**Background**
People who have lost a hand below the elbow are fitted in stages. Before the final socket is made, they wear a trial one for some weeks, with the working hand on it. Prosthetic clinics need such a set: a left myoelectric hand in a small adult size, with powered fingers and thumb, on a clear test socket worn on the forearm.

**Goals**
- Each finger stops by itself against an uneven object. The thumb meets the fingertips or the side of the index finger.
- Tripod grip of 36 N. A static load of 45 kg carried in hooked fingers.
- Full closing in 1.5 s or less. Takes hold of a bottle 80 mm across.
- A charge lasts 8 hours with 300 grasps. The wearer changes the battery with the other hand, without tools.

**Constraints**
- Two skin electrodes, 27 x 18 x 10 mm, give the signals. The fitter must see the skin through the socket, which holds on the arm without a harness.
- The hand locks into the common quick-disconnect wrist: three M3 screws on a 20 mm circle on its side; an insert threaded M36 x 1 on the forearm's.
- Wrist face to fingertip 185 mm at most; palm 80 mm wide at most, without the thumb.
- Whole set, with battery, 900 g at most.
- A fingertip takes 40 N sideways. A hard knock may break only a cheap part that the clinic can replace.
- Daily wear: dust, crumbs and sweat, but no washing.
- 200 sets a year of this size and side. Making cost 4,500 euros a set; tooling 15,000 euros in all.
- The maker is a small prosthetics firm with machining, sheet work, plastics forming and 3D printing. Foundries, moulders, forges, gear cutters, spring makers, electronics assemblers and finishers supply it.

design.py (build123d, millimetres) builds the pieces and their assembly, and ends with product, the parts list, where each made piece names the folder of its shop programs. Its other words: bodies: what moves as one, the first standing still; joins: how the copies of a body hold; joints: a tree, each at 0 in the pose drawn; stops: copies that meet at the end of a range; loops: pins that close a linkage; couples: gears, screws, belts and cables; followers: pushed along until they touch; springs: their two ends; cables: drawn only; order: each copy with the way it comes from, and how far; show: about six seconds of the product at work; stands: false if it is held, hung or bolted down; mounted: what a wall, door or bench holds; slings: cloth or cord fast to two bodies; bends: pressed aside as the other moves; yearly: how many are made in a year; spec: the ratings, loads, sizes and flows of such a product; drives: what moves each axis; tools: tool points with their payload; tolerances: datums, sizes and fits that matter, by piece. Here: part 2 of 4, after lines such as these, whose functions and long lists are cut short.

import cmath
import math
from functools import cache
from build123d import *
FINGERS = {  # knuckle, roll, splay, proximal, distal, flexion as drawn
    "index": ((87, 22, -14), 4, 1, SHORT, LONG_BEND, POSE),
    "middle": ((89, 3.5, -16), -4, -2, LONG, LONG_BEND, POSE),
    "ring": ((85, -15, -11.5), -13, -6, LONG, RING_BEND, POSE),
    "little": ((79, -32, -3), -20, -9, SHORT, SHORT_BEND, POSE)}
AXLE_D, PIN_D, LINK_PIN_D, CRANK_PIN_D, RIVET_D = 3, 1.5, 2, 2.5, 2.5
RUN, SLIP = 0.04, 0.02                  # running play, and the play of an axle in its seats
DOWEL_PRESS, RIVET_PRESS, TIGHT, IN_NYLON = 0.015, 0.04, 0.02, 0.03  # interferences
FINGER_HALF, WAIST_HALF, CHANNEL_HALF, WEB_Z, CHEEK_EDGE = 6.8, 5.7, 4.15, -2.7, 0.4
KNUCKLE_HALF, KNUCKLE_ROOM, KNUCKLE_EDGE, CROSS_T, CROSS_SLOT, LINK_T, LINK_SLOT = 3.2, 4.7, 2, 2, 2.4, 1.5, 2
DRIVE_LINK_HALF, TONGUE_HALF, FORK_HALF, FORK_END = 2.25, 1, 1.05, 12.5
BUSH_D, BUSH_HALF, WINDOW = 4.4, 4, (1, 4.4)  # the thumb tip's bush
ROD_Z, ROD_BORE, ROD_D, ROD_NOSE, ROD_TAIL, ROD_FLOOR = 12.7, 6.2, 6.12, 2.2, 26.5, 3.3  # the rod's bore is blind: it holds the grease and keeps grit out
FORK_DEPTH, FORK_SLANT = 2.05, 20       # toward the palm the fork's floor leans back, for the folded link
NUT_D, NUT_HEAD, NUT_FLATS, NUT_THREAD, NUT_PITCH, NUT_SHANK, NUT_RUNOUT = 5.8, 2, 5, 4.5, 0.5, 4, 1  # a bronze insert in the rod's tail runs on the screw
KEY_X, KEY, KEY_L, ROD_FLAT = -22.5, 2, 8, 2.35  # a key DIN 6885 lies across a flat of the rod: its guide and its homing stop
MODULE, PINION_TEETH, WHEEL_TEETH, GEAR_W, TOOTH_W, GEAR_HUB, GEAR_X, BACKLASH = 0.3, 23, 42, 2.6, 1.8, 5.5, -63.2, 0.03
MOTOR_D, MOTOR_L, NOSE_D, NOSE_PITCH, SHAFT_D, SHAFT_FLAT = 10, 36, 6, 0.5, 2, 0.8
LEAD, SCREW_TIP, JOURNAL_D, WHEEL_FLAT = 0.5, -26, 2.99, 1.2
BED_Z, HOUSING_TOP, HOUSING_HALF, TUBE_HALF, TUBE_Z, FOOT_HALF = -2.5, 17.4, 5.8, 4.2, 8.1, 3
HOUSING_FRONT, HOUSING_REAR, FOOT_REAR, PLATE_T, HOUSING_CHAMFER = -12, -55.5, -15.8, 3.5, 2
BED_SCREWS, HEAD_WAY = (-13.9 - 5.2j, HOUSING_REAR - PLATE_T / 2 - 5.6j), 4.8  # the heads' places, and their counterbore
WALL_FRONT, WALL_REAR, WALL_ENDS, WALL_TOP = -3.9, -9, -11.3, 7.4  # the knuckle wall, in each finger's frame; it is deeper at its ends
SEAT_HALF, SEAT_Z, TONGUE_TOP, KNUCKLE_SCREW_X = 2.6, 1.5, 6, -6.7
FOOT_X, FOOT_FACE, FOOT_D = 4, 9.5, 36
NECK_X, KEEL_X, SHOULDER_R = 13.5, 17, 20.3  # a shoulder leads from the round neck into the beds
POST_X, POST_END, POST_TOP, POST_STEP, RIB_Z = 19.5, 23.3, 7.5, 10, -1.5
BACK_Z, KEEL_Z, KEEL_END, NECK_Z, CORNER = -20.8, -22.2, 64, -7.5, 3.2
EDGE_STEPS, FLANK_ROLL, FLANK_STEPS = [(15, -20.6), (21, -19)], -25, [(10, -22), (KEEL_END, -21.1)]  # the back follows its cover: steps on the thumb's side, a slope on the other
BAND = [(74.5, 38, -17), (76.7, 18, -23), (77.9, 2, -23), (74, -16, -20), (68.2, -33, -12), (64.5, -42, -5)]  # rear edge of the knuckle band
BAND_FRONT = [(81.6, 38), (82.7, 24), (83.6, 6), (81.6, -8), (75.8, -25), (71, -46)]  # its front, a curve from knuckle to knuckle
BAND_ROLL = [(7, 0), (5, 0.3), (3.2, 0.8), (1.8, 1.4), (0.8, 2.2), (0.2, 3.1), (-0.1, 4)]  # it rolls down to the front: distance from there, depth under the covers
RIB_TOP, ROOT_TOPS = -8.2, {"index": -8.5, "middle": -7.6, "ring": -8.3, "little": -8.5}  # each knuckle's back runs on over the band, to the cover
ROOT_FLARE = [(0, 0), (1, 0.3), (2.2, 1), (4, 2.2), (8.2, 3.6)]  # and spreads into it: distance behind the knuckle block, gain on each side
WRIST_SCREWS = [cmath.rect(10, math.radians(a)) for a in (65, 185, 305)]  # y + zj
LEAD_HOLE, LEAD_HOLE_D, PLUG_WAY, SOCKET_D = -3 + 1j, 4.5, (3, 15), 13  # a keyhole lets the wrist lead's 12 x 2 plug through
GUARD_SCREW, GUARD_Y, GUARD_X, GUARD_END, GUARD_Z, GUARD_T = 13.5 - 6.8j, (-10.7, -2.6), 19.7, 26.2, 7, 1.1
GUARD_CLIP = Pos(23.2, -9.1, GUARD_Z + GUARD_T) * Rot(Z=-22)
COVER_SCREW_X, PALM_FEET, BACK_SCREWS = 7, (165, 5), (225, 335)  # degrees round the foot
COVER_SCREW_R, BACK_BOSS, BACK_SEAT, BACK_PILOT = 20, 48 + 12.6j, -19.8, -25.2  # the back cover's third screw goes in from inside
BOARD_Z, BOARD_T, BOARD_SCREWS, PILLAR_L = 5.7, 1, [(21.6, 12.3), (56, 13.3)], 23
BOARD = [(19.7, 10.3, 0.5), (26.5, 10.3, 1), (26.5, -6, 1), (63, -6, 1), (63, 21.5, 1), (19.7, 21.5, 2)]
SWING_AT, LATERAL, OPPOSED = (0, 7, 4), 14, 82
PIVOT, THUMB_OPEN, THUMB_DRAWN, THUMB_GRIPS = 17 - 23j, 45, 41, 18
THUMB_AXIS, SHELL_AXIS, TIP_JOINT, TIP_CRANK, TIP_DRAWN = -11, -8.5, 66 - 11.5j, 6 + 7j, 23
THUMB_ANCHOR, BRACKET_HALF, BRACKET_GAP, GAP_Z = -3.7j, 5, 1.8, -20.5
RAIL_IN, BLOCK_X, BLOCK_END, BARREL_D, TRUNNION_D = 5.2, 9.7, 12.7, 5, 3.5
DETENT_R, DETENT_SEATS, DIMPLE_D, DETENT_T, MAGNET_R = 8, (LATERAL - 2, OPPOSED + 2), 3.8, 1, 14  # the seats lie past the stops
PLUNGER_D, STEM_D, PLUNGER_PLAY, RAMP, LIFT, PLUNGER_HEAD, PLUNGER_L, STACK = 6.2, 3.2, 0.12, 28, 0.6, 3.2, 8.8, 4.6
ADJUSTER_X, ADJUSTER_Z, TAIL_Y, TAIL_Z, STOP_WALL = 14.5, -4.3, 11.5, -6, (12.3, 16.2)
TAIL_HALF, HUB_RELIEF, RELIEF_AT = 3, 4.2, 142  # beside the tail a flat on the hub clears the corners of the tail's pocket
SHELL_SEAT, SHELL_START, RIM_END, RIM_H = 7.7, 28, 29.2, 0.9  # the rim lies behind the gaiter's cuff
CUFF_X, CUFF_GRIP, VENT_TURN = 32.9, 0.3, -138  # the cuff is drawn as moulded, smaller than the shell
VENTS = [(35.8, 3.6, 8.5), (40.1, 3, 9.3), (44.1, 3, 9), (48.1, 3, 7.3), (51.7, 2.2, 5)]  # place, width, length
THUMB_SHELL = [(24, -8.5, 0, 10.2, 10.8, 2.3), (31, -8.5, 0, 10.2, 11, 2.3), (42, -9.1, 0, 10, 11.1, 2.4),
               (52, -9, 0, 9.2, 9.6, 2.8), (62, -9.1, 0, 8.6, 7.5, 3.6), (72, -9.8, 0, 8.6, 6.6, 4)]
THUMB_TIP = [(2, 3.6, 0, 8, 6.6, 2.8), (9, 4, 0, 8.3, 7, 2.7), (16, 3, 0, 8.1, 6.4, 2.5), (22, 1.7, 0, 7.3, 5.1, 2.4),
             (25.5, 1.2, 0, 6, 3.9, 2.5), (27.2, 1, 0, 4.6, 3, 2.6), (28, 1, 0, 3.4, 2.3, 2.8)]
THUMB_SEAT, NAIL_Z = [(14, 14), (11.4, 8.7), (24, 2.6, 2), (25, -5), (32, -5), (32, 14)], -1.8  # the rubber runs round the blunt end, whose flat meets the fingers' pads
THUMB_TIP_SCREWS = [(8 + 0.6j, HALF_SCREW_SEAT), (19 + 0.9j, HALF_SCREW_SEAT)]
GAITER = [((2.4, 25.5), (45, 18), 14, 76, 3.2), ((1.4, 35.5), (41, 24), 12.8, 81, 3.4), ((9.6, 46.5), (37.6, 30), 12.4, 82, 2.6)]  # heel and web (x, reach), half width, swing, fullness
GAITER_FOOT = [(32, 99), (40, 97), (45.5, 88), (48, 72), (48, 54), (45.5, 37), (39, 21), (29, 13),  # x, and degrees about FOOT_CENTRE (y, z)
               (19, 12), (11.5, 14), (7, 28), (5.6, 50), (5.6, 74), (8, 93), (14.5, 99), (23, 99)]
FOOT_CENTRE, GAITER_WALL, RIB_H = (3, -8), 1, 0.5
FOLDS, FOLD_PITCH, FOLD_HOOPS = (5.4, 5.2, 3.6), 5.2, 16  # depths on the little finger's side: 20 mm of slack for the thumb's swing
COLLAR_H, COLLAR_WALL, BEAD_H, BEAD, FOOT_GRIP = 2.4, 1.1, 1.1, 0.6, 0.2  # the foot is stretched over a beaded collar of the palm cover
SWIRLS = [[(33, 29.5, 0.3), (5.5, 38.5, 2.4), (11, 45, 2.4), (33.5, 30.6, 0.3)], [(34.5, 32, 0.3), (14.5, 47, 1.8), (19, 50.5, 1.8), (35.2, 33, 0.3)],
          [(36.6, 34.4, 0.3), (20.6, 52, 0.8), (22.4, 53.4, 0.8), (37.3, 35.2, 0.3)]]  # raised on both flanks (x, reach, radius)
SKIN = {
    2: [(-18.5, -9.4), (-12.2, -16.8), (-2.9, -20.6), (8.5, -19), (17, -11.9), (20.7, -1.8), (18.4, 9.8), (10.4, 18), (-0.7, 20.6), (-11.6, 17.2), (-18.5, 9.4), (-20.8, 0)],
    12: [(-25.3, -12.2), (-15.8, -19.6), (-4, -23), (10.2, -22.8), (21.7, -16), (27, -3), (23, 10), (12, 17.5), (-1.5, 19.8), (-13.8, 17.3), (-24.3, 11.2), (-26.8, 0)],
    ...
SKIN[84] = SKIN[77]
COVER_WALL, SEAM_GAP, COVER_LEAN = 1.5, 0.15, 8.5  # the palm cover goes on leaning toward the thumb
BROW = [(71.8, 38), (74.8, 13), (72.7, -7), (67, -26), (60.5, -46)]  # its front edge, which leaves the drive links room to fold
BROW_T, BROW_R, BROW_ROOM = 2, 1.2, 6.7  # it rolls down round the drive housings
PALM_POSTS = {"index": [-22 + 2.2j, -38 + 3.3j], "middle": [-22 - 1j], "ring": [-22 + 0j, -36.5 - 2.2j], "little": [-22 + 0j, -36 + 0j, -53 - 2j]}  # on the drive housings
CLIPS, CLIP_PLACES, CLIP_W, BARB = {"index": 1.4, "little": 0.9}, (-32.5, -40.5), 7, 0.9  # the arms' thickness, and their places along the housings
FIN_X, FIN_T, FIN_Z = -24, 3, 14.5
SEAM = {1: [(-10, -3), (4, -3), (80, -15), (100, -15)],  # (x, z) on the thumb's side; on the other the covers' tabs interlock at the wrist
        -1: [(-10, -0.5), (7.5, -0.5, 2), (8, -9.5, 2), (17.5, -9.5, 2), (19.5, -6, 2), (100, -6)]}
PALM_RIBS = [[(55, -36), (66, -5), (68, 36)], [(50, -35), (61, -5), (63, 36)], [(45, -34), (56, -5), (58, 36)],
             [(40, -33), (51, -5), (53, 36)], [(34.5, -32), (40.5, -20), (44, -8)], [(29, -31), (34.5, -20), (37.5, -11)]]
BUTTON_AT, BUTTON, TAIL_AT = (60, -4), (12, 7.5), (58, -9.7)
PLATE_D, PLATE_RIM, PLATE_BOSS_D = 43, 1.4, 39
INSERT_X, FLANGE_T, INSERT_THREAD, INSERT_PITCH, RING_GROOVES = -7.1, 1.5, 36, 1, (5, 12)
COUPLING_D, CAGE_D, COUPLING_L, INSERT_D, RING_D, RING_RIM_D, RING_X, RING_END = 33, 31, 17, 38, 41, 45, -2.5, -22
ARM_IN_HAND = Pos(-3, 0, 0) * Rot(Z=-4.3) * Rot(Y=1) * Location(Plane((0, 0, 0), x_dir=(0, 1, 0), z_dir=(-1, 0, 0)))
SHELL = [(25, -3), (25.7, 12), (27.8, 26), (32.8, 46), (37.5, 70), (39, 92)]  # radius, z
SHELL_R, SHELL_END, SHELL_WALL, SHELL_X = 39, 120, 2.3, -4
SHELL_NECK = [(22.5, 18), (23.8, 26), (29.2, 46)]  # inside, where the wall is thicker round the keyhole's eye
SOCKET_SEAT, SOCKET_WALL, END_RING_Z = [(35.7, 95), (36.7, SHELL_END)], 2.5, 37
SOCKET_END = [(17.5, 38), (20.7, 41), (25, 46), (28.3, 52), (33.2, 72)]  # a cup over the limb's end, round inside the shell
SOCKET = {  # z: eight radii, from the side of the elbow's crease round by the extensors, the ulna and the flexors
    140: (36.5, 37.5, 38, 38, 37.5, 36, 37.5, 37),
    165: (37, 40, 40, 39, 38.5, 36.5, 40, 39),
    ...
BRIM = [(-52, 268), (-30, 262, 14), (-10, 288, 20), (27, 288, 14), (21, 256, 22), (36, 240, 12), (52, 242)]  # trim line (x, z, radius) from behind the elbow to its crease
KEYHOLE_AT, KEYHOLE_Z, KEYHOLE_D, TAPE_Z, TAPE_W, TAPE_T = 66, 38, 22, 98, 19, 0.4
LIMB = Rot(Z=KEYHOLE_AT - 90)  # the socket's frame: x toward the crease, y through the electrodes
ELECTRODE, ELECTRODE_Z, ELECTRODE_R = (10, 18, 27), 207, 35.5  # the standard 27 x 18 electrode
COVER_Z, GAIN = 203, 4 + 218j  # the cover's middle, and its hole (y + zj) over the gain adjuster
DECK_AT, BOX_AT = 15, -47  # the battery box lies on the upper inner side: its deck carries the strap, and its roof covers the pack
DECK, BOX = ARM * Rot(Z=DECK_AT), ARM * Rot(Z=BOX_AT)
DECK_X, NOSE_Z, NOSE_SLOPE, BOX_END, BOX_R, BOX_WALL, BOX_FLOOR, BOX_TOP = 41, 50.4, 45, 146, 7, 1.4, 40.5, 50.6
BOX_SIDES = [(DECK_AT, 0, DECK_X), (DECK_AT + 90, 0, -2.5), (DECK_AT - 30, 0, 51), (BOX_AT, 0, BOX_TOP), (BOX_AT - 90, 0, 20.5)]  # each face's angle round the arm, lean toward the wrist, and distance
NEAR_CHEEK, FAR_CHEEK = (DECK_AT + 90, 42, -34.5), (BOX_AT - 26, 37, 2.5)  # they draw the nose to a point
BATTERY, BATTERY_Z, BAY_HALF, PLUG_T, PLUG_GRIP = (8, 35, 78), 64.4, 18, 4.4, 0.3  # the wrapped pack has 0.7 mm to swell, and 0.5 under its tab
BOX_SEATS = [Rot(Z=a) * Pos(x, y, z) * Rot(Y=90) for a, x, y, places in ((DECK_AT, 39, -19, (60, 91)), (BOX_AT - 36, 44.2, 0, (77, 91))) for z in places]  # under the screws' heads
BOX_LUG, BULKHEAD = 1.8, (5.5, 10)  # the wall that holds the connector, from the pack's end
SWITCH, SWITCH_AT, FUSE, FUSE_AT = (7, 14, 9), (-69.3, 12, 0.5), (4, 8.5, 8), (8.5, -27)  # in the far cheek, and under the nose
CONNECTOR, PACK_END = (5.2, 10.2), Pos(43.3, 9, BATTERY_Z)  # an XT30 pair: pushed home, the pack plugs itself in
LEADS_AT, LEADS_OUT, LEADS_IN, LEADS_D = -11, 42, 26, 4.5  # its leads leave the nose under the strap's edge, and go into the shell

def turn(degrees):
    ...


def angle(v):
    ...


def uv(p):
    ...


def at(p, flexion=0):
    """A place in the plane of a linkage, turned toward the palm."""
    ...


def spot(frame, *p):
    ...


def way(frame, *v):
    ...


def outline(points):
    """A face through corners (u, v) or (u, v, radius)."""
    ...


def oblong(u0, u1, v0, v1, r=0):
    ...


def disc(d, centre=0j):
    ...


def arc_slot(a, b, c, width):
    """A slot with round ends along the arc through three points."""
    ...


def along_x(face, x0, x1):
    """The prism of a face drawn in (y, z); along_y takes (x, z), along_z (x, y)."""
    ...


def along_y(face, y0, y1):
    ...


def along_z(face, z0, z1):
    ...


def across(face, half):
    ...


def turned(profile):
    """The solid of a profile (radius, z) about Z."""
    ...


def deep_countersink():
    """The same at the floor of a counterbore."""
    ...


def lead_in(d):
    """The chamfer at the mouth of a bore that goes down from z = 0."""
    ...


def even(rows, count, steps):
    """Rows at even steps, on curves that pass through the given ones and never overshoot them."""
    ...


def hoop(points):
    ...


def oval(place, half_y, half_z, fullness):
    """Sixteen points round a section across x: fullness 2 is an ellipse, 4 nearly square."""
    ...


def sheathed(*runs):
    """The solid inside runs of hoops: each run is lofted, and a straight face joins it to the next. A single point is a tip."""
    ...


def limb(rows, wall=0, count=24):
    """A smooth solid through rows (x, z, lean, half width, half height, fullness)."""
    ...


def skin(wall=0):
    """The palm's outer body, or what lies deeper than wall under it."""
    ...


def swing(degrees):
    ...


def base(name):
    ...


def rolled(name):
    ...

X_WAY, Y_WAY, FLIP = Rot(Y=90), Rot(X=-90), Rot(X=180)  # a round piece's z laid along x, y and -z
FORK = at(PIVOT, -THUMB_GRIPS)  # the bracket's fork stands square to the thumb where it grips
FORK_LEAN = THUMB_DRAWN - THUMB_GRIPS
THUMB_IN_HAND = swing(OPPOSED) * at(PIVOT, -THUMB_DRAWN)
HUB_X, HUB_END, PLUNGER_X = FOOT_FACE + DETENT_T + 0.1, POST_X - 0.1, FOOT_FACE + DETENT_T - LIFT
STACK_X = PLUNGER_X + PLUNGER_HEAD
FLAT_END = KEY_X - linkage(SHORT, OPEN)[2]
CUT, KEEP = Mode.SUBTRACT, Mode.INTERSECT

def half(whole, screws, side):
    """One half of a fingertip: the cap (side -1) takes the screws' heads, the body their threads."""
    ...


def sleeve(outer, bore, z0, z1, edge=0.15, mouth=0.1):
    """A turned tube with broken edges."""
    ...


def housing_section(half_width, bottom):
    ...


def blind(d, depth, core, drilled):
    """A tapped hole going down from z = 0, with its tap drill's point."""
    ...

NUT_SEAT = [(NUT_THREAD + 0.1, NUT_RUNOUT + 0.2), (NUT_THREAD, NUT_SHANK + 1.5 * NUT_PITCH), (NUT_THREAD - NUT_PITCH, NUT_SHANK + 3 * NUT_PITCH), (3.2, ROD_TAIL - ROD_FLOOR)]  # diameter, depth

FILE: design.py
def make_drive_nut():
    """A push rod along z, forked at z = 0; its tail is tapped for the insert and bored for the screw."""
    r, (mouth, tapped, drilled, bore) = ROD_D / 2, NUT_SEAT
    with BuildPart() as part:
        revolve(Plane.XZ * outline([(0, -ROD_TAIL), (r - 0.3, -ROD_TAIL), (r, 0.3 - ROD_TAIL), (r, ROD_NOSE - 0.3), (r - 0.3, ROD_NOSE), (0, ROD_NOSE)]), Axis.Z)
        for sizes in (mouth + bore, tapped + drilled):
            add(Pos(Z=-ROD_TAIL) * FLIP * blind(*sizes), mode=CUT)
        add([at(0, slant) * across(oblong(-9, 9, -FORK_DEPTH, 9), FORK_HALF) for slant in (0, FORK_SLANT)], mode=CUT)
        add(along_z(oblong(ROD_FLAT, 4, -4, 4), FLAT_END, 3), mode=CUT)
        extrude(Plane.XZ * disc(LINK_PIN_D), 4, both=True, mode=CUT)
    return part.part


def insert_profile():
    """From the shank's end to the head's."""
    r, head = NUT_THREAD / 2, NUT_D / 2
    return [(r - 0.3, NUT_SHANK), (r, NUT_SHANK - 0.3), (r, 0), (head, 0), (head, -NUT_HEAD)]


def make_nut_insert():
    """Tapped M3 right through; a spanner on its flats changes it."""
    with BuildPart() as part:
        revolve(Plane.XZ * outline([(1.5, NUT_SHANK), *insert_profile(), (1.5, -NUT_HEAD)]), Axis.Z)
        extrude(oblong(-4, 4, -NUT_FLATS / 2, NUT_FLATS / 2), 9, both=True, mode=KEEP)
    return part.part


def gear(teeth, bore):
    """Involute spur teeth, 20 degrees, with a tooth on +x, and a hub on one side."""
    pitch = MODULE * teeth / 2
    root, base_r, top = pitch - 1.25 * MODULE, pitch * math.cos(math.radians(20)), pitch + MODULE
    foot = max(base_r, root + MODULE / 4)
    involute = lambda r: math.tan(math.acos(base_r / r)) - math.acos(base_r / r)
    spread = lambda r: (math.pi * MODULE / 2 - BACKLASH) / (2 * pitch) + involute(pitch) - involute(max(r, foot))
    edges = []
    for k in range(teeth):
        point = lambda r, side, n=k: uv(cmath.rect(r, 2 * math.pi * n / teeth + side * spread(r)))
        edges += [Edge.make_line(point(root, -1), point(foot, -1)), Edge.make_three_point_arc(*(point(r, -1) for r in (foot, pitch, top))),
                  Edge.make_line(point(top, -1), point(top, 1)), Edge.make_three_point_arc(*(point(r, 1) for r in (top, pitch, foot))),
                  Edge.make_line(point(foot, 1), point(root, 1)), Edge.make_line(point(root, 1), point(root, -1, k + 1))]
    with BuildPart() as part:
        extrude(Face(Wire(edges)), TOOTH_W, dir=(0, 0, 1))
        extrude(disc(GEAR_HUB), GEAR_W)
        extrude(bore, GEAR_W, mode=CUT)
    return part.part


def shaft_section(play=0, d=SHAFT_D, flat=SHAFT_FLAT):
    return (disc(d + play) & oblong(-2, flat + play / 2, -2, 2)).face()


def make_pinion():
    return gear(PINION_TEETH, shaft_section(RUN))


def make_wheel():
    return gear(WHEEL_TEETH, shaft_section(SLIP, JOURNAL_D, WHEEL_FLAT))


# ======== Chassis
def lane_face(name, points):
    """A face in a finger's rolled frame, from corners in its own."""
    place = rolled(name).inverse() * base(name)
    return outline([(*tuple(spot(place, p[0], p[1], 0))[:2], *p[2:]) for p in points])


def level(name, z):
    return spot(rolled(name).inverse() * base(name), 0, 0, z).Z


def palm_pockets(name):
    """What is milled from the palm side for one finger: each pocket's outline and floor, in the finger's rolled frame."""
    r = CORNER
    low, high = {"index": (-12, 22), "middle": (-9.5, 7.2), "ring": (-7.2, 12), "little": (-22, 12)}[name]
    left, right = {"index": (-9.8, 22), "middle": (-16, 16), "ring": (-16, 10.2), "little": (-22, 10.2)}[name]
    top = {"index": (-12, 22), "middle": (-10, 10), "ring": (-9, 12), "little": (-22, 12)}[name]
    box = lambda x0, x1, y0, y1, r=r: lane_face(name, [(x0, y0, r), (x1, y0, r), (x1, y1, r), (x0, y1, r)])
    bed = {"index": [(-63.8, low, r), (WALL_REAR, low, r), (WALL_REAR, 5.2, r), (WALL_ENDS, 7.6), (WALL_ENDS, high, r), (-63.4, high, r)],
           "middle": [(-65.4, low, r), (WALL_REAR, -8, r), (WALL_REAR, 6.6, r), (-65.8, high, r)],
           "ring": [(-65.5, low, r), (WALL_REAR, -8.3, r), (WALL_REAR, high + 1, r), (-65.5, 7.2, r)],
           "little": [(-65.5, low, r), (WALL_ENDS, low, r), (WALL_ENDS, -7.6), (WALL_REAR, -5.2, r), (WALL_REAR, high, r), (-63.5, high, r)]}[name]
    return {"wall top": (box(-20, 8, *top), level(name, WALL_TOP)),
            "drive bed": (lane_face(name, bed), level(name, BED_Z)),
            "wall front": (box(WALL_FRONT, 16, left, right), level(name, -10.5)),
            "knuckle seat": (box(-13, 1, -SEAT_HALF, SEAT_HALF, 2.1), level(name, SEAT_Z))}


def back_facets():
    """What is milled from the back, behind the knuckle band: frame, outline and floor."""
    flank, edge = Rot(X=FLANK_ROLL), [p[:2] for p in BAND[::-1]]
    flank_edge = [tuple(spot(flank.inverse(), *p))[:2] for p in BAND[:0:-1]]
    out = {"keel": (Rot(), outline([(-3, -46), *edge, (-3, 38)]), KEEL_Z),
           "front": (Rot(), outline([(KEEL_END, -46), *edge, (KEEL_END, 38)]), BACK_Z)}
    for k, (y, z) in enumerate(EDGE_STEPS, 1):
        out[f"step {k}"] = (Rot(), outline([(-3, y - 10), (34, y, 10), (band_x(y), y, 1.6), edge[-1], (-3, 38)]), z)
    for k, (x, z) in enumerate(FLANK_STEPS, 1):
        out[f"flank {k}"] = (flank, outline([(x, flank_edge[0][1]), *flank_edge, (x, flank_edge[-1][1])]), z)
    return out


def band_x(y, edge=BAND):
    (x0, y0, *_), (x1, y1, *_) = next((a, b) for a, b in zip(edge, edge[1:]) if y >= b[1])
    return x0 + (x1 - x0) * (y - y0) / (y1 - y0)


def chassis_plan():
    r = FOOT_D / 2 + 0.5
    return outline([(FOOT_X, -r), (11, -r, CORNER), (19, -26.5), (45, -30.5), (band_x(-34), -34, CORNER), BAND[-1][:2], (90, BAND[-1][1]), (90, BAND[0][1]), BAND[0][:2],
                    (band_x(25.5), 25.5, CORNER), (45, 25), (28, 23), (20, r, CORNER), (FOOT_X, r)])


def behind_front():
    curve = Edge.make_spline([Vector(p) for p in BAND_FRONT])
    corners = [BAND_FRONT[-1], (0, BAND_FRONT[-1][1]), (0, BAND_FRONT[0][1]), BAND_FRONT[0]]
    return Face(Wire([curve, *(Edge.make_line(a, b) for a, b in zip(corners, corners[1:]))]))


def knuckle_band():
    """It takes up the covers' section, and rolls down all round toward the fingers."""
    rim = [complex(*p) for p in SKIN[77]]
    inward = [1j * turn(angle(rim[(k + 1) % 12] - rim[k - 1])) for k in range(12)]
    ring = lambda back, depth: [(band_x(p.real, BAND_FRONT) - back, *uv(p)) for p in (q + n * depth for q, n in zip(rim, inward))]
    rolled_down = sheathed([[(50, 0, -8)]], [[(60, *uv(p)) for p in rim]], [ring(*step) for step in BAND_ROLL], [[(90, 0, -8)]])
    return rolled_down & along_z(behind_front(), -30, 30)


def knuckle_root(name):
    """The start of a knuckle's rib on the band."""
    fall = (ROOT_TOPS[name] - RIB_TOP) / ROOT_FLARE[-1][0]
    sections = [Plane.YZ.offset(WALL_FRONT - back) * outline([(-w, WALL_TOP + 1), (-w, top, r), (w, top, r), (w, WALL_TOP + 1)]).outer_wire()
                for back, gain in ROOT_FLARE for w, r, top in [(KNUCKLE_HALF + gain, KNUCKLE_EDGE + gain, RIB_TOP + fall * back)]]
    return base(name) * Solid.make_loft(sections)


def level_pockets():
    """What is milled square to the palm: outline and floor."""
    r = CORNER
    return {"over the post": (oblong(FOOT_FACE, 98, -54, 46, r), POST_TOP + 1),
            "post top": (oblong(14, 30, -12, 24, r), POST_TOP),
            "board seat": (oblong(14, 30, POST_STEP, 28, r), BOARD_Z),
            "bracket gap": (oblong(FOOT_FACE, POST_X, -36, 30, r), RIB_Z),
            "tail pocket": (oblong(FOOT_FACE, POST_X, -12, STOP_WALL[0], r), NECK_Z),
            "neck": (oblong(FOOT_FACE, 32, -36, 1.5, r), NECK_Z),
            "before the post": (oblong(POST_END, 62, -24, 34, r), NECK_Z),
            "beside the post": (oblong(FOOT_FACE, 32, STOP_WALL[1], 32, r), NECK_Z)}


def windows():
    """Lightening windows under the motors; the grip switch's tail comes through one."""
    r = CORNER
    return [oblong(44, 69, 1.5, 9.5, r), outline([(44, -15.5, r), (66, -18, r), (66, -8.5, r), (44, -6.5, r)])]


def swing_point(degrees, r):
    return complex(*SWING_AT[1:]) + r * turn(degrees)


def plug_way():
    """With the lead's hole it makes a keyhole"""
    w, h = (v / 2 for v in PLUG_WAY)
    return Pos(*uv(LEAD_HOLE)) * oblong(-w, w, -h, h, w)


def round_foot(degrees):
    """On the foot's axis, z pointing outward."""
    return Pos(COVER_SCREW_X, 0, 0) * Rot(X=degrees - 90)


PLUG_WAY_ENDS = [LEAD_HOLE + s * 0.5j * (PLUG_WAY[1] - PLUG_WAY[0]) for s in (1, -1)]
PLATE_PIN, PLATE_PIN_D = swing_point(-24, 6.3), 2.5


def make_chassis():
    with BuildPart() as part:
        add(knuckle_band())
        add([knuckle_root(name) for name in FINGERS])
        add(along_z(oblong(FOOT_X, 61, -40, 32), -24, FOOT_D / 2 + 0.5))
        extrude(chassis_plan(), 30, both=True, mode=KEEP)
        for face, floor in level_pockets().values():
            add(along_z(face, floor, 40), mode=CUT)
        for name in FINGERS:
            for face, floor in palm_pockets(name).values():
                add(rolled(name) * along_z(face, floor, 40), mode=CUT)
        for frame, face, floor in back_facets().values():
            add(frame * along_z(face, floor, -50), mode=CUT)
        shoulder = outline([(-35, -SHOULDER_R), (SHOULDER_R, -SHOULDER_R, SHOULDER_R), (SHOULDER_R, 30), (-35, 30)])
        add([along_x(oblong(-40, 40, -40, 40), 0, x).cut(along_x(face, 0, x)) for face, x in ((disc(FOOT_D), NECK_X), (shoulder, KEEL_X))], mode=CUT)
        for face in windows():
            extrude(face, 30, both=True, mode=CUT)
        add([Pos(FOOT_X, *uv(p)) * X_WAY * FLIP * blind(3, 6.6, 2.5, 7.6) for p in WRIST_SCREWS], mode=CUT)
        add([along_x(face, 0, FOOT_FACE + 1) for face in (disc(LEAD_HOLE_D, LEAD_HOLE), plug_way())], mode=CUT)
        add(along_x(disc(AXLE_D - DOWEL_PRESS, swing_point(0, 0)), 0, POST_END + 1), mode=CUT)
        add([Pos(FOOT_X, *uv(p)) * X_WAY * FLIP * lead_in(d) for p, d in ((swing_point(0, 0), AXLE_D), (LEAD_HOLE, LEAD_HOLE_D))], mode=CUT)
        add(along_x(disc(PLATE_PIN_D - DOWEL_PRESS, PLATE_PIN), 0, FOOT_FACE + 1), mode=CUT)
        add(along_y(disc(3, complex(ADJUSTER_X, ADJUSTER_Z)), TAIL_Y, 20), mode=CUT)
        add([round_foot(a) * Pos(Z=FOOT_D / 2) * blind(1.6, 2.8, 1.25, 3.5) for a in BACK_SCREWS], mode=CUT)
        add([Pos(p) * blind(1.6, 3.8, 1.25, 4.8) for p in ((*BOARD_SCREWS[0], BOARD_Z), (*uv(GUARD_SCREW), NECK_Z))], mode=CUT)
        extrude(disc(2, complex(*BOARD_SCREWS[1])), -30, mode=CUT)
        extrude(disc(4, complex(*BOARD_SCREWS[1])), BOARD_Z - PILLAR_L, mode=CUT)
        extrude(disc(1.6, BACK_BOSS), -30, mode=CUT)
        extrude(disc(4, BACK_BOSS), BACK_SEAT, mode=CUT)
        for name in FINGERS:
            add(base(name) * Pos(KNUCKLE_SCREW_X, 0, SEAT_Z) * blind(2.5, 5.5, 2.05, 6.4), mode=CUT)
            for p in BED_SCREWS:
                add(base(name) * along_z(disc(2.2, p.real), -9, 0), mode=CUT)
                add(base(name) * at(p) * FLIP * deep_countersink(), mode=CUT)
    return part.part


def wrist_notches():
    return [Rot(Z=a) * oblong(PLATE_BOSS_D / 2 - 2.5, 26, -1.6, 1.6, 1.6) for a in (60, 180, 300)]


def make_wrist_plate():
    with BuildPart() as part:
        extrude(Plane.YZ * disc(PLATE_D), PLATE_RIM)
        extrude(Plane.YZ * disc(PLATE_BOSS_D), FOOT_X)
        add([along_x(face, PLATE_RIM, 9) for face in wrist_notches()], mode=CUT)
        for d, centre in [(LEAD_HOLE_D, LEAD_HOLE), *((3.2, p) for p in WRIST_SCREWS)]:
            extrude(Plane.YZ * disc(d, centre), 9, both=True, mode=CUT)
        extrude(Plane.YZ * plug_way(), 9, both=True, mode=CUT)
        add(along_x(disc(AXLE_D + 0.1, swing_point(0, 0)), PLATE_RIM, 9), mode=CUT)  # the swing shaft's end clocks the plate
    return part.part


def make_lead_guard():
    """Walls and a roof between the wrist lead and the gears of ring and little finger. The wires snap into the clip on the roof."""
    t, (left, right), top = GUARD_T, GUARD_Y, GUARD_Z + GUARD_T
    side = [(FOOT_FACE, NECK_Z), (GUARD_X, NECK_Z), (GUARD_X, GUARD_Z, 1), (GUARD_END, GUARD_Z), (GUARD_END, top), (GUARD_X - t, top, 2), (GUARD_X - t, NECK_Z + t, 1), (FOOT_FACE, NECK_Z + t)]
    with BuildPart() as part:
        add(along_y(outline(side), left, right))
        add(along_y(outline([(FOOT_FACE, NECK_Z), (GUARD_X, NECK_Z), (GUARD_X, GUARD_Z), (GUARD_X - 2, top), (GUARD_X - 2, top + 3, 1), (FOOT_FACE, top + 3)]), left, left + t))
        add(along_z(oblong(GUARD_X + 1.7, GUARD_END, left - 1.7, right), GUARD_Z, top))
        add(GUARD_CLIP * along_x(outline([(3.6, -0.5), (3.6, 2.3, 1), (-3.3, 2.3, 0.5), (-3.3, 1.3), (-2.8, 0.8), (-2.5, 0.8), (-2.5, 1.3), (2.6, 1.3), (2.6, -0.5)]), -1.6, 1.6))
        extrude(disc(1.8, GUARD_SCREW), NECK_Z, mode=CUT)
    return part.part


def make_board():
    with BuildPart() as part:
        extrude(outline(BOARD), BOARD_T)
        with Locations(*BOARD_SCREWS):
            Hole(0.9)
    return part.part


# ======== Covers
def palm_side(lift=0):
    """All that lies on the palm's side of the covers' seam."""
    sides = [along_y(outline([*((x, z + lift, *r) for x, z, *r in line), (100, 40), (-10, 40)]), 0, s * 55) for s, line in SEAM.items()]
    return sides[0].fuse(sides[1])


def behind_band(gap, edge=BAND, start=FOOT_X + 0.1):
    return along_z(outline([(start, -46), *((x - gap, y) for x, y, *_ in edge[::-1]), (start, 38)]), -40, 45)


def palm_reach():
    """How far the palm cover runs: to the band at its sides, and to the drive housings' faces between them."""
    over_wall = along_x(outline([(-46, 11), (-30, 5), (-10, -6), (20, -6), (38, -3), (38, 30), (-46, 30)]), 55, 95)
    little_wall = [base("little") * along_x(oblong(-20, y, -10, z), x - 0.4, 0) for x, y, z in ((WALL_REAR, 0, HOUSING_TOP), (WALL_ENDS, -6.9, WALL_TOP + 0.4))]
    return behind_band(0.4).cut(over_wall.cut(behind_band(0, BROW)), *little_wall)


@cache
def palm_ribs():
    ribs = [along_z(arc_slot(*points, 2.6), -2 if points[2][1] > 0 else 1, 30) for points in PALM_RIBS]
    layer = skin(-RIB_H).cut(skin(COVER_WALL / 2))
    return [s for rib in ribs for s in (layer & rib).cut(thumb_opening(-0.5)).solids() if s.volume > 5]


@cache
def gaiter_foot():
    """Round the gaiter's foot: each point on the palm, the way up from it, and the way in."""
    hits = [max(skin().find_intersection_points(Axis((x, *FOOT_CENTRE), (0, *uv(turn(a))))), key=lambda hit: hit[0].Y + hit[0].Z) for x, a in GAITER_FOOT]
    return [(p, up, (hits[(k + 1) % 16][0] - hits[k - 1][0]).cross(-up).normalized()) for k, (p, up) in enumerate(hits)]


def foot_hoop(inward, height):
    return [p + up * height + way_in * inward for p, up, way_in in gaiter_foot()]


def cuff_hoop(x, proud):
    _, z, _, w, h, n = THUMB_SHELL[1]
    return oval(THUMB_IN_HAND * at(complex(x, z)), w + proud, h + proud, n)


def thumb_opening(inward):
    return sheathed([[(PIVOT.real, *FOOT_CENTRE)]], [foot_hoop(inward, -2 * COVER_WALL)], [foot_hoop(inward, 2 * COLLAR_H)], [[spot(swing(OPPOSED / 2), PIVOT.real, 0, -60)]])


def collar():
    neck, step = GAITER_WALL + BEAD, COLLAR_H - BEAD_H
    corners = [(neck, -0.5), (neck, step), (GAITER_WALL, step), (GAITER_WALL, COLLAR_H - 0.5), (neck, COLLAR_H), (neck + COLLAR_WALL + 0.3, COLLAR_H), (neck + COLLAR_WALL + 0.3, -0.5)]
    return sheathed(*([foot_hoop(*p)] for p in corners + corners[:1]))


def cover_bosses(angles):
    return [(round_foot(a) * along_z(oblong(FOOT_X + 0.1 - COVER_SCREW_X, 2.1, -3, 3), FOOT_D / 2, 30)) & skin(0.7) for a in angles]


def cover_holes(angles):
    return [round_foot(a) * turned([(0, 15), (0.9, 15), (0.9, COVER_SCREW_R), (1.8, COVER_SCREW_R), (1.8, 30), (0, 30)]) for a in angles]


def key_way():
    """A 1.5 mm key reaches the thumb's adjuster through the seam"""
    return along_y(disc(2.2, complex(ADJUSTER_X, ADJUSTER_Z)), 20, 40)


def palm_legs():
    """Posts that carry the grip's force past the board, fins that locate the cover beside the outer drive housings,
    and arms that clip under them, which a blade frees from the knuckle end"""
    posts = [base(name) * along_z(disc(2.8, p), HOUSING_TOP, 40) for name, places in PALM_POSTS.items() for p in places]
    arms = []
    for (name, t), s in zip(CLIPS.items(), (1, -1)):
        y, z = TUBE_HALF + 0.1, TUBE_Z - 0.1
        side = outline([(s * u, v) for u, v in ((y, 40), (y, z), (TUBE_HALF - BARB, z), (TUBE_HALF - BARB, z - 0.4), (y + 0.1, z - 2), (y + t, z - 2), (y + t, 40))])
        fin = outline([(s * u, v) for u, v in ((y, 40), (y, FIN_Z + 0.6), (y + 0.6, FIN_Z), (y + FIN_T, FIN_Z), (y + FIN_T, 40))])
        arms += [base(name) * along_x(face, x - CLIP_W / 2, x + CLIP_W / 2) for face, x in ((fin, FIN_X), *((side, x) for x in CLIP_PLACES))]
    return [leg & skin(0.7) for leg in posts + arms]

def brow():
    """The wall that shuts the palm between the drive housings."""
    lanes = []
    for name, (_, roll, *_) in FINGERS.items():
        floor, (left, right) = WALL_TOP + 0.3, {"index": (-13, 22), "little": (-22, 13)}.get(name, (-13, 13))
        flare = (floor - HOUSING_TOP + HOUSING_CHAMFER) * math.tan(math.radians(roll + COVER_LEAN))
        arch = [(BROW_ROOM + max(flare, 0), floor), *((y, z + 0.2) for y, z in housing_section(BROW_ROOM, 0)[1:-1]), (min(flare, 0) - BROW_ROOM, floor)]
        lanes.append(base(name) * along_x(outline([(right, -30), (right, floor), *arch, (left, floor), (left, -30)]), -30, 10))
    return (skin(0.7) & behind_band(0, BROW).cut(behind_band(BROW_T, BROW))).cut(*lanes).solids()


def make_palm_cover():  # its rubber skin is a soft-touch coat on the stiff shell
    with BuildPart() as part:
        add(skin())
        add(skin(COVER_WALL), mode=CUT)
        add(brow())
        add(palm_side(), mode=KEEP)
        add(palm_reach(), mode=KEEP)
        front = [e for e in part.edges() if e.length > 5 and abs(band_x(e.center().Y, BROW) - e.center().X) < 0.01]
        fillet([e for e in front if skin().shell().distance_to(e.center()) < 0.01], BROW_R)
        add(palm_ribs())
        add(palm_legs())
        add(collar())
        add(thumb_opening(GAITER_WALL + BEAD + COLLAR_WALL), mode=CUT)
        add(key_way(), mode=CUT)
        add(cover_bosses(PALM_FEET))
    return part.part


def button_prism(grow=0):
    return along_z(Pos(*BUTTON_AT) * Face(Wire([Edge.make_ellipse(BUTTON[0] + grow, BUTTON[1] + grow)])), -40, -10)


def make_back_cover():
    with BuildPart() as part:
        add(skin())
        add(skin(COVER_WALL), mode=CUT)
        add(palm_side(-SEAM_GAP), mode=CUT)
        add(behind_band(0.4), mode=KEEP)
        add(cover_bosses(BACK_SCREWS))
        add(cover_holes(BACK_SCREWS), mode=CUT)
        add([along_z(disc(6, p), KEEL_Z, -30) & skin(0.7) for p in (BACK_BOSS, complex(*BUTTON_AT))])  # the second boss backs the switch
        add(along_z(disc(1.1, BACK_BOSS), 0, BACK_PILOT), mode=CUT)
        add(key_way(), mode=CUT)
        add(button_prism(0.4).cut(skin(0.5)), mode=CUT)
        add(Pos(*TAIL_AT) * along_z(oblong(-2.3, 2.3, -0.7, 0.7), -40, -10), mode=CUT)
    return part.part


def make_grip_switch():
    with BuildPart() as part:
        add(button_prism() & skin(-0.1))
        add(skin(0.48), mode=CUT)
    return part.part


@cache
def gaiter_lines():
    """The middle of the wall, without its folds, in sixteen lines from the collar to the cuff."""
    hoops = [foot_hoop(GAITER_WALL / 2, COLLAR_H)]
    for (x0, r0), (x1, r1), half_width, turned_to, fullness in GAITER:
        heel, web = complex(x0, -r0), complex(x1, -r1)
        hoops.append(oval(swing(turned_to) * at((heel + web) / 2, angle(web - heel) - 90), half_width, abs(web - heel) / 2, fullness))
    hoops.append(cuff_hoop(SHELL_START - 0.5, RIM_H + GAITER_WALL / 2))
    return [Edge.make_spline(list(points), [up + (points[1] - points[0]).normalized(), way(THUMB_IN_HAND, 1, 0, 0)]) for (_, up, _), *points in zip(gaiter_foot(), *hoops)]


def fold_point(i, k, proud):
    """For hoop i of the folds and line k: the way along the line, and (j) out from it. The folds fade toward the thumb's side."""
    wave, share = math.tau * i / FOLD_HOOPS, 0.1 + 0.9 * math.cos(math.pi * (k + 0.5) / 16) ** 2
    step, rise = FOLD_PITCH / math.tau, FOLDS[i // FOLD_HOOPS] * share / 2
    heading = complex(step * (1 + 0.8 * share * math.cos(2 * wave)), rise * math.sin(wave))
    return complex(step * (wave + 0.4 * share * math.sin(2 * wave)), rise * (1 - math.cos(wave))) + 1j * proud * heading / abs(heading)


def gaiter_hoops(proud):
    """The folds' hoops, and a run of seven on to the cuff, so far outside the middle of the wall."""
    lines, folded = gaiter_lines(), FOLD_PITCH * len(FOLDS)
    lengths = [line.length for line in lines]

    def row(places):
        shares = [p.real / length for p, length in zip(places, lengths)]
        points = [line @ s for line, s in zip(lines, shares)]
        return [points[k] + (points[(k + 1) % 16] - points[k - 1]).cross(lines[k] % shares[k]).normalized() * places[k].imag for k in range(16)]
    folds = [[row([fold_point(i, k, proud) for k in range(16)])] for i in range(FOLD_HOOPS * len(FOLDS))]
    return [*folds, [row([complex(folded + (length - folded) * i / 6, proud) for length in lengths]) for i in range(7)]]


def gaiter_outside():
    return [[foot_hoop(0, 0.05)], *gaiter_hoops(GAITER_WALL / 2), [cuff_hoop(CUFF_X - 0.4, RIM_H + GAITER_WALL - 0.3)], [cuff_hoop(CUFF_X, RIM_H + 0.2)]]


def gaiter_inside():
    """A lip at the foot lies under the collar's bead, and one in the cuff before the shells' rim."""
    lip, step = GAITER_WALL + BEAD + FOOT_GRIP, COLLAR_H - BEAD_H - 0.05
    return [*([foot_hoop(*p)] for p in ((lip, 0.05), (lip, step), (GAITER_WALL, step))), *gaiter_hoops(-GAITER_WALL / 2),
            *([cuff_hoop(*p)] for p in ((RIM_END + 0.1, RIM_H), (RIM_END + 0.1, -CUFF_GRIP), (CUFF_X, -CUFF_GRIP)))]


@cache
def swirls():
    top, middle = (gaiter_hoops(proud)[-1] for proud in (GAITER_WALL / 2 + RIB_H, 0))
    layer = sheathed(top, middle[::-1], top[:1])
    return [s for points in SWIRLS for s in (layer & swing(OPPOSED) * across(outline([(x, -r, c) for x, r, c in points]), 25)).solids()]


def make_gaiter():
    outside = gaiter_outside()
    with BuildPart() as part:
        add(sheathed(*outside, *(run[::-1] for run in gaiter_inside()[::-1]), outside[0]))
        add(swirls())
    return part.part


# ======== Thumb
def bracket_side():
    horn = lambda x, z, r=0: (*uv(PIVOT + complex(x, z) * turn(-THUMB_GRIPS)), r)
    slot, tip = BARREL_D / 2 + 0.02, THUMB_AXIS - 2.5
    tail = [(HUB_END, 4), (ADJUSTER_X + TAIL_HALF, 4), (ADJUSTER_X + TAIL_HALF, 12), (ADJUSTER_X - TAIL_HALF, 12), (ADJUSTER_X - TAIL_HALF, 4), (HUB_X, 4)]
    return outline([(HUB_X, -26, 3), horn(-4.5, tip, 0.8), horn(-slot, tip, 0.4), horn(-slot, THUMB_AXIS + slot + 0.1, slot), horn(slot, THUMB_AXIS + slot + 0.1, slot),
                    horn(slot, tip, 0.3), horn(3.4, tip, 0.4), horn(4.3, THUMB_AXIS, 3), horn(4.3, 1.5, 3), (HUB_END, -18, 3), *tail])


def bracket_end():
    """Seen along the swing shaft: the hub, its tail that meets the adjuster when opposed, and its lug that lands on the chassis when lateral."""
    seen = lambda degrees, y, z, r=0: (*uv((complex(y, z) - swing_point(0, 0)) * turn(-degrees - 90)), r)
    return outline([(-BRACKET_HALF, -40), (BRACKET_HALF, -40), (BRACKET_HALF, 1, 4), seen(OPPOSED, TAIL_Y - 3, TAIL_Z), seen(OPPOSED, TAIL_Y, TAIL_Z),
                    seen(OPPOSED, TAIL_Y, 1.5, CORNER), seen(LATERAL, STOP_WALL[0] + 0.3, RIB_Z), seen(LATERAL, STOP_WALL[1] - 1, RIB_Z), (-BRACKET_HALF, -11.5, CORNER)])


def make_thumb_bracket():
    with BuildPart() as part:
        extrude(Plane.XZ * bracket_side(), 9, both=True)
        extrude(Plane.YZ * bracket_end(), 30, mode=KEEP)
        add([along_x(Rot(Z=RELIEF_AT) * oblong(HUB_RELIEF, 12, -6, 6), ADJUSTER_X + s * TAIL_HALF, ADJUSTER_X + s * 9) for s in (1, -1)], mode=CUT)
        add(along_z(oblong(0, 30, -BRACKET_GAP, BRACKET_GAP), GAP_Z, -40), mode=CUT)
        add([FORK * across(disc(AXLE_D - SLIP + RUN), 9), FORK * across(disc(PIN_D - DOWEL_PRESS, THUMB_ANCHOR), 9)], mode=CUT)
        extrude(Plane.YZ * disc(AXLE_D + RUN), 30, mode=CUT)
        add([Pos(X=HUB_X) * X_WAY * FLIP * lead_in(AXLE_D), FORK * Y_WAY * Pos(Z=BRACKET_HALF) * lead_in(AXLE_D)], mode=CUT)
        extrude(Plane.YZ * disc(STEM_D, -DETENT_R * 1j), 30, mode=CUT)
        extrude(Plane.YZ * disc(PLUNGER_D, -DETENT_R * 1j), STACK_X + STACK, mode=CUT)
        add(along_x(disc(3.1, -MAGNET_R * 1j), HUB_END - 2, 30), mode=CUT)
    return part.part


def frame_side():
    """The trunnions' slot ends where the thumb is fully open."""
    slot, (x, z) = TRUNNION_D / 2 + 0.03, uv(TIP_JOINT)
    end = TRUNNION_D / 2 - THUMB_AXIS * math.tan(math.radians(THUMB_OPEN - THUMB_GRIPS))
    return outline([(-5, -14.2, 0.5), (4, -16.2, 6), (13, -16.2, 6), (24, -12.5, 6), (50, -12.5, 6), (x + 2.9, z - 3.2, 2.8), (x + 2.9, z + 2.6, 2.8), (45, -5.5), (14, -4.2, 6),
                    (7, -3.4, 3), (2, 3.2, 3), (-3, 3.2, 3), (-5, -5, 1), (-5, THUMB_AXIS + slot, 0.4), (end, THUMB_AXIS + slot, slot), (end, THUMB_AXIS - slot, slot), (-5, THUMB_AXIS - slot, 0.4)])


def frame_bays():
    return [oblong(-12, BLOCK_X, -RAIL_IN, RAIL_IN, 1.55), oblong(BLOCK_END, 74, -RAIL_IN, RAIL_IN, 1.55)]


PIN_WAY = THUMB_ANCHOR * turn(FORK_LEAN)  # the link's pin is pressed in through the cheek here


def make_thumb_frame():
    with BuildPart() as part:
        extrude(Plane.XZ * frame_side(), FINGER_HALF, both=True)
        for face in frame_bays():
            extrude(face, 20, both=True, mode=CUT)
        for d, centre in ((AXLE_D, 0j), (AXLE_D, TIP_JOINT), (2, PIN_WAY)):
            extrude(Plane.XZ * disc(d, centre), 9, both=True, mode=CUT)
        add(along_x(disc(NOSE_D, THUMB_AXIS * 1j), BLOCK_X - 1, BLOCK_END + 1), mode=CUT)
    return part.part


def barrel_profile():
    r, t = BARREL_D / 2 - 0.01, TRUNNION_D / 2
    end = [(r, BRACKET_HALF), (t, BRACKET_HALF), (t, 6.5), (t - 0.2, 6.7)]
    return [(x, -z) for x, z in end[::-1]] + end


def make_barrel_nut():
    with BuildPart() as part:
        revolve(Plane.XZ * outline([(0, -6.7), *barrel_profile(), (0, 6.7)]), Axis.Z)
        extrude(Plane.YZ * disc(3), 4, both=True, mode=CUT)
    return part.part


@cache
def make_outer_thumb_shell():
    x, z = uv(TIP_JOINT)
    with BuildPart() as part:
        add(limb(THUMB_SHELL, 0, 12))
        add(THUMB_IN_HAND.inverse() * Solid.make_loft([hoop(cuff_hoop(end, RIM_H)) for end in (SHELL_START - 1, RIM_END)]))
        add(along_y(outline([(SHELL_START, -24), (x - 4, -24), (x - 4, z - 4.6), (x + 4, z - 4, 3.9), (x + 4, z + 4, 3.9), (x - 3.5, z + 4.4, 2), (56.5, 0), (56.5, 6), (SHELL_START, 6)]), 0.05, 14), mode=KEEP)
        add(limb(THUMB_SHELL, 1.2, 12).cut(along_y(disc(10, TIP_JOINT), FINGER_HALF, 12)), mode=CUT)
        add(along_y(outline([(20, -12.8), (50, -12.8), (72, -15.6), (72, -8), (45, -5.2), (20, -4.1)]), -1, FINGER_HALF), mode=CUT)
        add(along_z(oblong(56, 80, -3.9, 3.9, 3.8), -24, -10), mode=CUT)
        for place, width, length in VENTS:
            add(Pos(place, 0, SHELL_AXIS) * Rot(X=VENT_TURN) * along_z(oblong(-width / 2, width / 2, -length / 2, length / 2, 1), 6, 15), mode=CUT)
        add(along_y(disc(2.2, TIP_JOINT), 0, 12), mode=CUT)
        add(along_y(disc(4.8, TIP_JOINT), SHELL_SEAT, 12), mode=CUT)
    return part.part


def make_inner_thumb_shell():
    with BuildPart() as part:
        add(make_outer_thumb_shell().mirror(Plane.XZ))
    return part.part


@cache
def thumb_tip():
    with BuildPart() as part:
        add(limb(THUMB_TIP))
        extrude(Plane.XZ * outline([(0, -8), (4.7, -8), (4.7, 14), (0, 14)]), 10, both=True, mode=CUT)
        extrude(Plane.XZ * outline([(-3.3, -3.3, 3.2), (8, -2.9), (8, 9.8), (3.2, 9.8, 2), (2.2, 3.5), (-3.3, 3.3, 3.2)]), 3.6, both=True)
        extrude(Plane.XZ * disc(6.2), RAIL_IN - 0.25, both=True)
        extrude(Plane.XZ * outline([(10, -5), (13.5, NAIL_Z, 3), (30, NAIL_Z), (30, -6)]), 10, both=True, mode=CUT)  # the nail
        extrude(Plane.XZ * oblong(-2, 8.6, 3.6, 14), LINK_SLOT / 2, both=True, mode=CUT)
        extrude(Plane.XZ * outline(THUMB_SEAT), 10, both=True, mode=CUT)
        extrude(Plane.XZ * disc(BUSH_D - IN_NYLON), 10, both=True, mode=CUT)
        extrude(Plane.XZ * disc(CRANK_PIN_D - IN_NYLON, TIP_CRANK), 10, both=True, mode=CUT)
        add([along_y(disc(5.4, TIP_CRANK - 0.5), s * 4, s * 10) for s in (1, -1)], mode=CUT)
    return part.part


def make_thumb_pad():
    with BuildPart() as part:
        add(limb(THUMB_TIP))
        extrude(Plane.XZ * outline(THUMB_SEAT), 10, both=True, mode=KEEP)
    return part.part


def make_thumb_tip_body():
    return half(thumb_tip(), THUMB_TIP_SCREWS, 1)


def make_thumb_tip_cap():
    return half(thumb_tip(), THUMB_TIP_SCREWS, -1)


def detent_plate_profile():
    return outline([(3, RIB_Z + 0.3, 1), (16.6, RIB_Z + 0.3, 2), (19, 6.5, 4), (15.5, 12.5, 4), (9.5, 16.2, 4), (4, 15, 3), (3, 4, 4)])


def detent_plate_holes():
    return [(AXLE_D + 0.05, swing_point(0, 0)), (PLATE_PIN_D + 0.05, PLATE_PIN), *((DIMPLE_D, swing_point(a, DETENT_R)) for a in DETENT_SEATS)]


def make_detent_plate():
    with BuildPart() as part:
        extrude(Plane.YZ * detent_plate_profile(), DETENT_T)
        for d, centre in detent_plate_holes():
            extrude(Plane.YZ * disc(d, centre), DETENT_T, mode=CUT)
    return part.part


def plunger_profile():
    """From the nose: the cone that bears on a seat's near edge, and the head; then the stem."""
    edge, slope = DIMPLE_D / 2 - DETENT_R * math.radians(DETENT_SEATS[1] - OPPOSED), math.tan(math.radians(RAMP))
    head, stem = (PLUNGER_D - PLUNGER_PLAY) / 2, (STEM_D - PLUNGER_PLAY) / 2
    return ([(edge - LIFT / slope, 0), (edge + 0.2 / slope, LIFT + 0.2), (head - 0.2, LIFT + 0.2), (head, LIFT + 0.4)],
            [(head, PLUNGER_HEAD), (stem, PLUNGER_HEAD), (stem, PLUNGER_L - 0.2), (stem - 0.2, PLUNGER_L)])


def make_detent_plunger():
    nose, stem = plunger_profile()
    with BuildPart() as part:
        revolve(Plane.XZ * outline([(0, 0), *nose, *stem, (0, PLUNGER_L)]), Axis.Z)
    return part.part


# ======== Forearm
def spun(curve, *rest):
    """The solid about Z under a smooth curve (radius, z) and the straight runs or curves that follow it."""
    edges, last = [Edge.make_spline([Vector(p) for p in curve])], curve[-1]
    for run in [*rest, [(0, (rest[-1] if rest else curve)[-1][1])], [(0, curve[0][1])], [curve[0]]]:
        edges.append(Edge.make_spline([Vector(p) for p in (last, *run)]) if len(run) > 1 else Edge.make_line(last, run[0]))
        last = run[-1]
    return Solid.revolve(Rot(Z=150) * (Plane.XZ * Face(Wire(edges))), 360, Axis.Z)


@cache
def socket_body(wall=0):
    """The socket's outer form, or what lies deeper than wall under it."""
    given = [(z, *8 * [r]) for r, z in SOCKET_END + SOCKET_SEAT] + [(z, *radii) for z, radii in SOCKET.items()]
    rows = even(given, 36, [math.dist(a[:2], b[:2]) for a, b in zip(given, given[1:])])
    doubled = lambda r: [v for k in range(8) for v in (r[k], (9 * (r[k] + r[k - 7]) - r[k - 1] - r[k - 6]) / 16)]
    grid = [[Vector(*uv(r * turn(22.5 * k)), z) for k, r in enumerate(doubled(radii))] for z, *radii in rows]
    hoops = [[p - (row[(k + 1) % 16] - row[k - 1]).cross(after[k] - before[k]).normalized() * wall for k, p in enumerate(row)]
             for before, row, after in zip(grid[:1] + grid, grid, grid[1:])]
    brim = [p - Vector(p.X, p.Y).normalized() * wall for p in grid[-1]]
    return Solid.make_loft([hoop(points[10:] + points[:10]) for points in (*hoops, brim)])


def shell_body():
    return spun(SHELL, [(SHELL_R, SHELL_END)])


ELECTRODES = [Rot(Z=KEYHOLE_AT + a) for a in (0, 180)]  # over the extensors, and over the flexors


def make_forearm_shell():
    wrist = ARM_IN_HAND.inverse()
    room = [*SHELL_NECK, *((r - SHELL_WALL, z) for r, z in SHELL[4:-1]), (SOCKET_SEAT[0][0] + 0.2, SOCKET_SEAT[0][1])]
    with BuildPart() as part:
        add(shell_body())
        add([place * along_z(disc(5.6), -15, -BOX_LUG) for place in BOX_SEATS])
        add(spun(room, [(SOCKET_SEAT[1][0] + 0.2, SHELL_END)]), mode=CUT)
        add(wrist * along_x(disc(70), SHELL_X, 20), mode=CUT)
        add(wrist * along_x(disc(RING_D + 0.2), RING_END - 4, 0), mode=CUT)
        slot = outline([(-7.5, KEYHOLE_Z), (7.5, KEYHOLE_Z), (11, SHELL_END + 1), (-11, SHELL_END + 1)])
        add([ELECTRODES[0] * along_x(face, 15, 50) for face in (disc(KEYHOLE_D, KEYHOLE_Z * 1j), slot)], mode=CUT)
        add(ELECTRODES[1] * along_x(oblong(-3.7, 3.7, KEYHOLE_Z - 4, SHELL_END + 5, 3.6), 15, 50), mode=CUT)  # for the second electrode's ribbon
        add(Rot(Z=LEADS_AT) * along_x(disc(LEADS_D, LEADS_IN * 1j), 15, 50), mode=CUT)
        add([place * along_z(disc(1.7), -20, 0) for place in BOX_SEATS], mode=CUT)
    return part.part


def electrode_window():
    _, w, h = (v / 2 + 0.2 for v in ELECTRODE)
    return oblong(-w, w, ELECTRODE_Z - h, ELECTRODE_Z + h, 5)


def beyond_brim():
    return outline([*BRIM, (BRIM[-1][0], 320), (BRIM[0][0], 320)])


def make_test_socket():
    """Moulded to the limb. Its wings narrow it from 77 to 59 mm above the condyles: that hangs it on the arm and keeps it from turning"""
    with BuildPart() as part:
        add(socket_body())
        extrude(Plane.XZ * beyond_brim(), 50, both=True, mode=CUT)
        add(socket_body(SOCKET_WALL).split(Plane.XY.offset(SOCKET_END[0][1] + SOCKET_WALL)), mode=CUT)
        extrude(Plane.XZ * electrode_window(), 50, both=True, mode=CUT)
    return part.part


END_RING = (49, 34, 4)  # outside, bore, width


def make_end_ring():
    """The socket's end sits in it."""
    with BuildPart() as part:
        add(sleeve(*END_RING[:2], 0, END_RING[2], 0.8, 0.4))
        add(Pos(Z=-END_RING_Z) * socket_body(-0.05), mode=CUT)
    return part.part


def ring_profile():
    length = RING_X - RING_END
    return [(RING_D / 2 - 0.5, 0), (RING_D / 2, 0.5), (RING_D / 2, SHELL_X - RING_END), (RING_RIM_D / 2, SHELL_X - RING_END), (RING_RIM_D / 2, length - 0.3), (RING_RIM_D / 2 - 0.3, length)]


def make_lamination_ring():
    """The coupling's insert is screwed in from the hand's end, up to its flange. The grooves key the adhesive."""
    seat, length = INSERT_X - FLANGE_T - RING_END, RING_X - RING_END
    with BuildPart() as part:
        revolve(Plane.XZ * outline([(INSERT_THREAD / 2, 0), *ring_profile(), (INSERT_D / 2, length), (INSERT_D / 2, seat), (INSERT_THREAD / 2, seat)]), Axis.Z)
        for z in RING_GROOVES:
            revolve(Plane.XZ * oblong(RING_D / 2 - 0.4, RING_D, z, z + 2), Axis.Z, mode=CUT)
    return part.part


def electrode_cover(place):
    top = ELECTRODE_R + ELECTRODE[0]
    with BuildPart() as part:
        loft([Plane.YZ.offset(x) * oblong(-w, w, COVER_Z - h, COVER_Z + h, r) for x, w, h, r in ((33, 18.5, 27, 7), (top + 1.3, 12.5, 22, 5))])
        fillet(part.edges().group_by(Axis.X)[-1], 2)
        add(along_x(oblong(-17.2, 17.2, COVER_Z - 26, COVER_Z + 26, 6), 20, 50), mode=KEEP)  # a blunt rim
        add(place.inverse() * LIMB * socket_body(-0.05), mode=CUT)
        add(along_x(oblong(-10.8, 10.8, COVER_Z - 18, COVER_Z + 18, 4), 20, top), mode=CUT)
        add(along_x(oblong(-2.5, 2.5, COVER_Z - 30, COVER_Z), 20, 42), mode=CUT)
        add(along_x(disc(3, GAIN), 20, 50), mode=CUT)
    return part.part


def make_outer_electrode_cover():
    return electrode_cover(ELECTRODES[0])


def make_inner_electrode_cover():
    return electrode_cover(ELECTRODES[1])


def facing(round_arm, lean, distance):
    """On a face of the battery box: z outward, x toward the wrist."""
    return Rot(Z=round_arm) * Rot(Y=90 + lean) * Pos(Z=distance)


NOSE = Pos(DECK_X, 0, NOSE_Z) * facing(0, NOSE_SLOPE, 0)
SWITCH_PLACE, FUSE_PLACE = facing(*FAR_CHEEK) * Pos(SWITCH_AT), DECK * NOSE * Pos(*FUSE_AT, -BOX_WALL - FUSE[0] / 2)


def box_body(wall=0):
    """A pebble on the forearm, or what lies deeper than wall under it."""
    with BuildPart() as part:
        add(Rot(Z=DECK_AT) * along_z(oblong(-10, 60, -70, 10), 0, BOX_END - 2.5))
        for place in (*(facing(*side) for side in (*BOX_SIDES, NEAR_CHEEK, FAR_CHEEK, (BOX_AT + 190, 0, -12))), Rot(Z=DECK_AT) * NOSE):
            split(bisect_by=Plane(place).offset(-BOX_R), keep=Keep.BOTTOM)
        offset(amount=BOX_R - wall)
    return part.part


def battery_bay(grow=0):
    return oblong(BOX_FLOOR - grow, BOX_TOP - BOX_WALL + grow, -BAY_HALF - grow, BAY_HALF + grow, 4 + grow)


def switch_section(play=0):
    w, h = (v / 2 + play for v in SWITCH[:2])
    return oblong(-w, w, -h, h, 1)


def connector_section(inset=0):
    w, h = (v / 2 - inset for v in CONNECTOR)
    return oblong(-w, w, -h, h, 1)


def make_battery_box():
    """The pack slides into a sleeve from the elbow's end. Nose and deck are hollow from below, for connector, fuse and switch; the rim is bedded in silicone."""
    bay, mouth, arm = Rot(Z=BOX_AT), BATTERY_Z - 0.3, spun(SHELL, [(SHELL_R, BOX_END + 10)])
    with BuildPart() as hollow:
        add(box_body(BOX_WALL))
        split(bisect_by=Plane.XY.offset(BOX_END - BOX_WALL), keep=Keep.BOTTOM)
        add(bay * along_z(oblong(BOX_FLOOR - 2, 70, -40, BAY_HALF + BOX_WALL, 5), mouth, BOX_END), mode=CUT)
        add(bay * PACK_END * along_z(oblong(-4, 20, -6.5, 20), -BULKHEAD[1], -BULKHEAD[0]), mode=CUT)
        add([place * along_z(disc(8), -BOX_LUG, 5) for place in BOX_SEATS[:2]], mode=CUT)
    with BuildPart() as part:
        add(box_body())
        add(arm, mode=CUT)
        split(bisect_by=Plane.XY.offset(BOX_END), keep=Keep.BOTTOM)
        add([place * along_z(oblong(-4.5, 4.5, -4.5, 10, 4), -BOX_LUG, 0) for place in BOX_SEATS[2:]])
        add(hollow.part, mode=CUT)
        add(bay * along_z(battery_bay(), mouth, BOX_END), mode=CUT)
        add(bay * PACK_END * along_z(connector_section(-0.05), -BULKHEAD[1], 0), mode=CUT)
        add(along_z(disc(2 * (SHELL_R + TAPE_T + 0.1)), TAPE_Z - 0.5, TAPE_Z + TAPE_W + 0.5), mode=CUT)
        add(SWITCH_PLACE * along_z(switch_section(0.05), -SWITCH[2], 0), mode=CUT)
        add(Rot(Z=LEADS_AT) * along_z(oblong(20, 33.9, -1, 5, 1), LEADS_IN, LEADS_OUT + 3), mode=CUT)
        for place, lug in zip(BOX_SEATS, 2 * [disc(6.2)] + 2 * [oblong(-3.1, 3.1, -9, 3.4, 3)]):
            add([place * along_z(face, *span) for face, span in ((lug, (-20, -BOX_LUG)), (disc(2.5), (-20, 0)), (disc(4.8), (0, 20)))], mode=CUT)
    return part.part
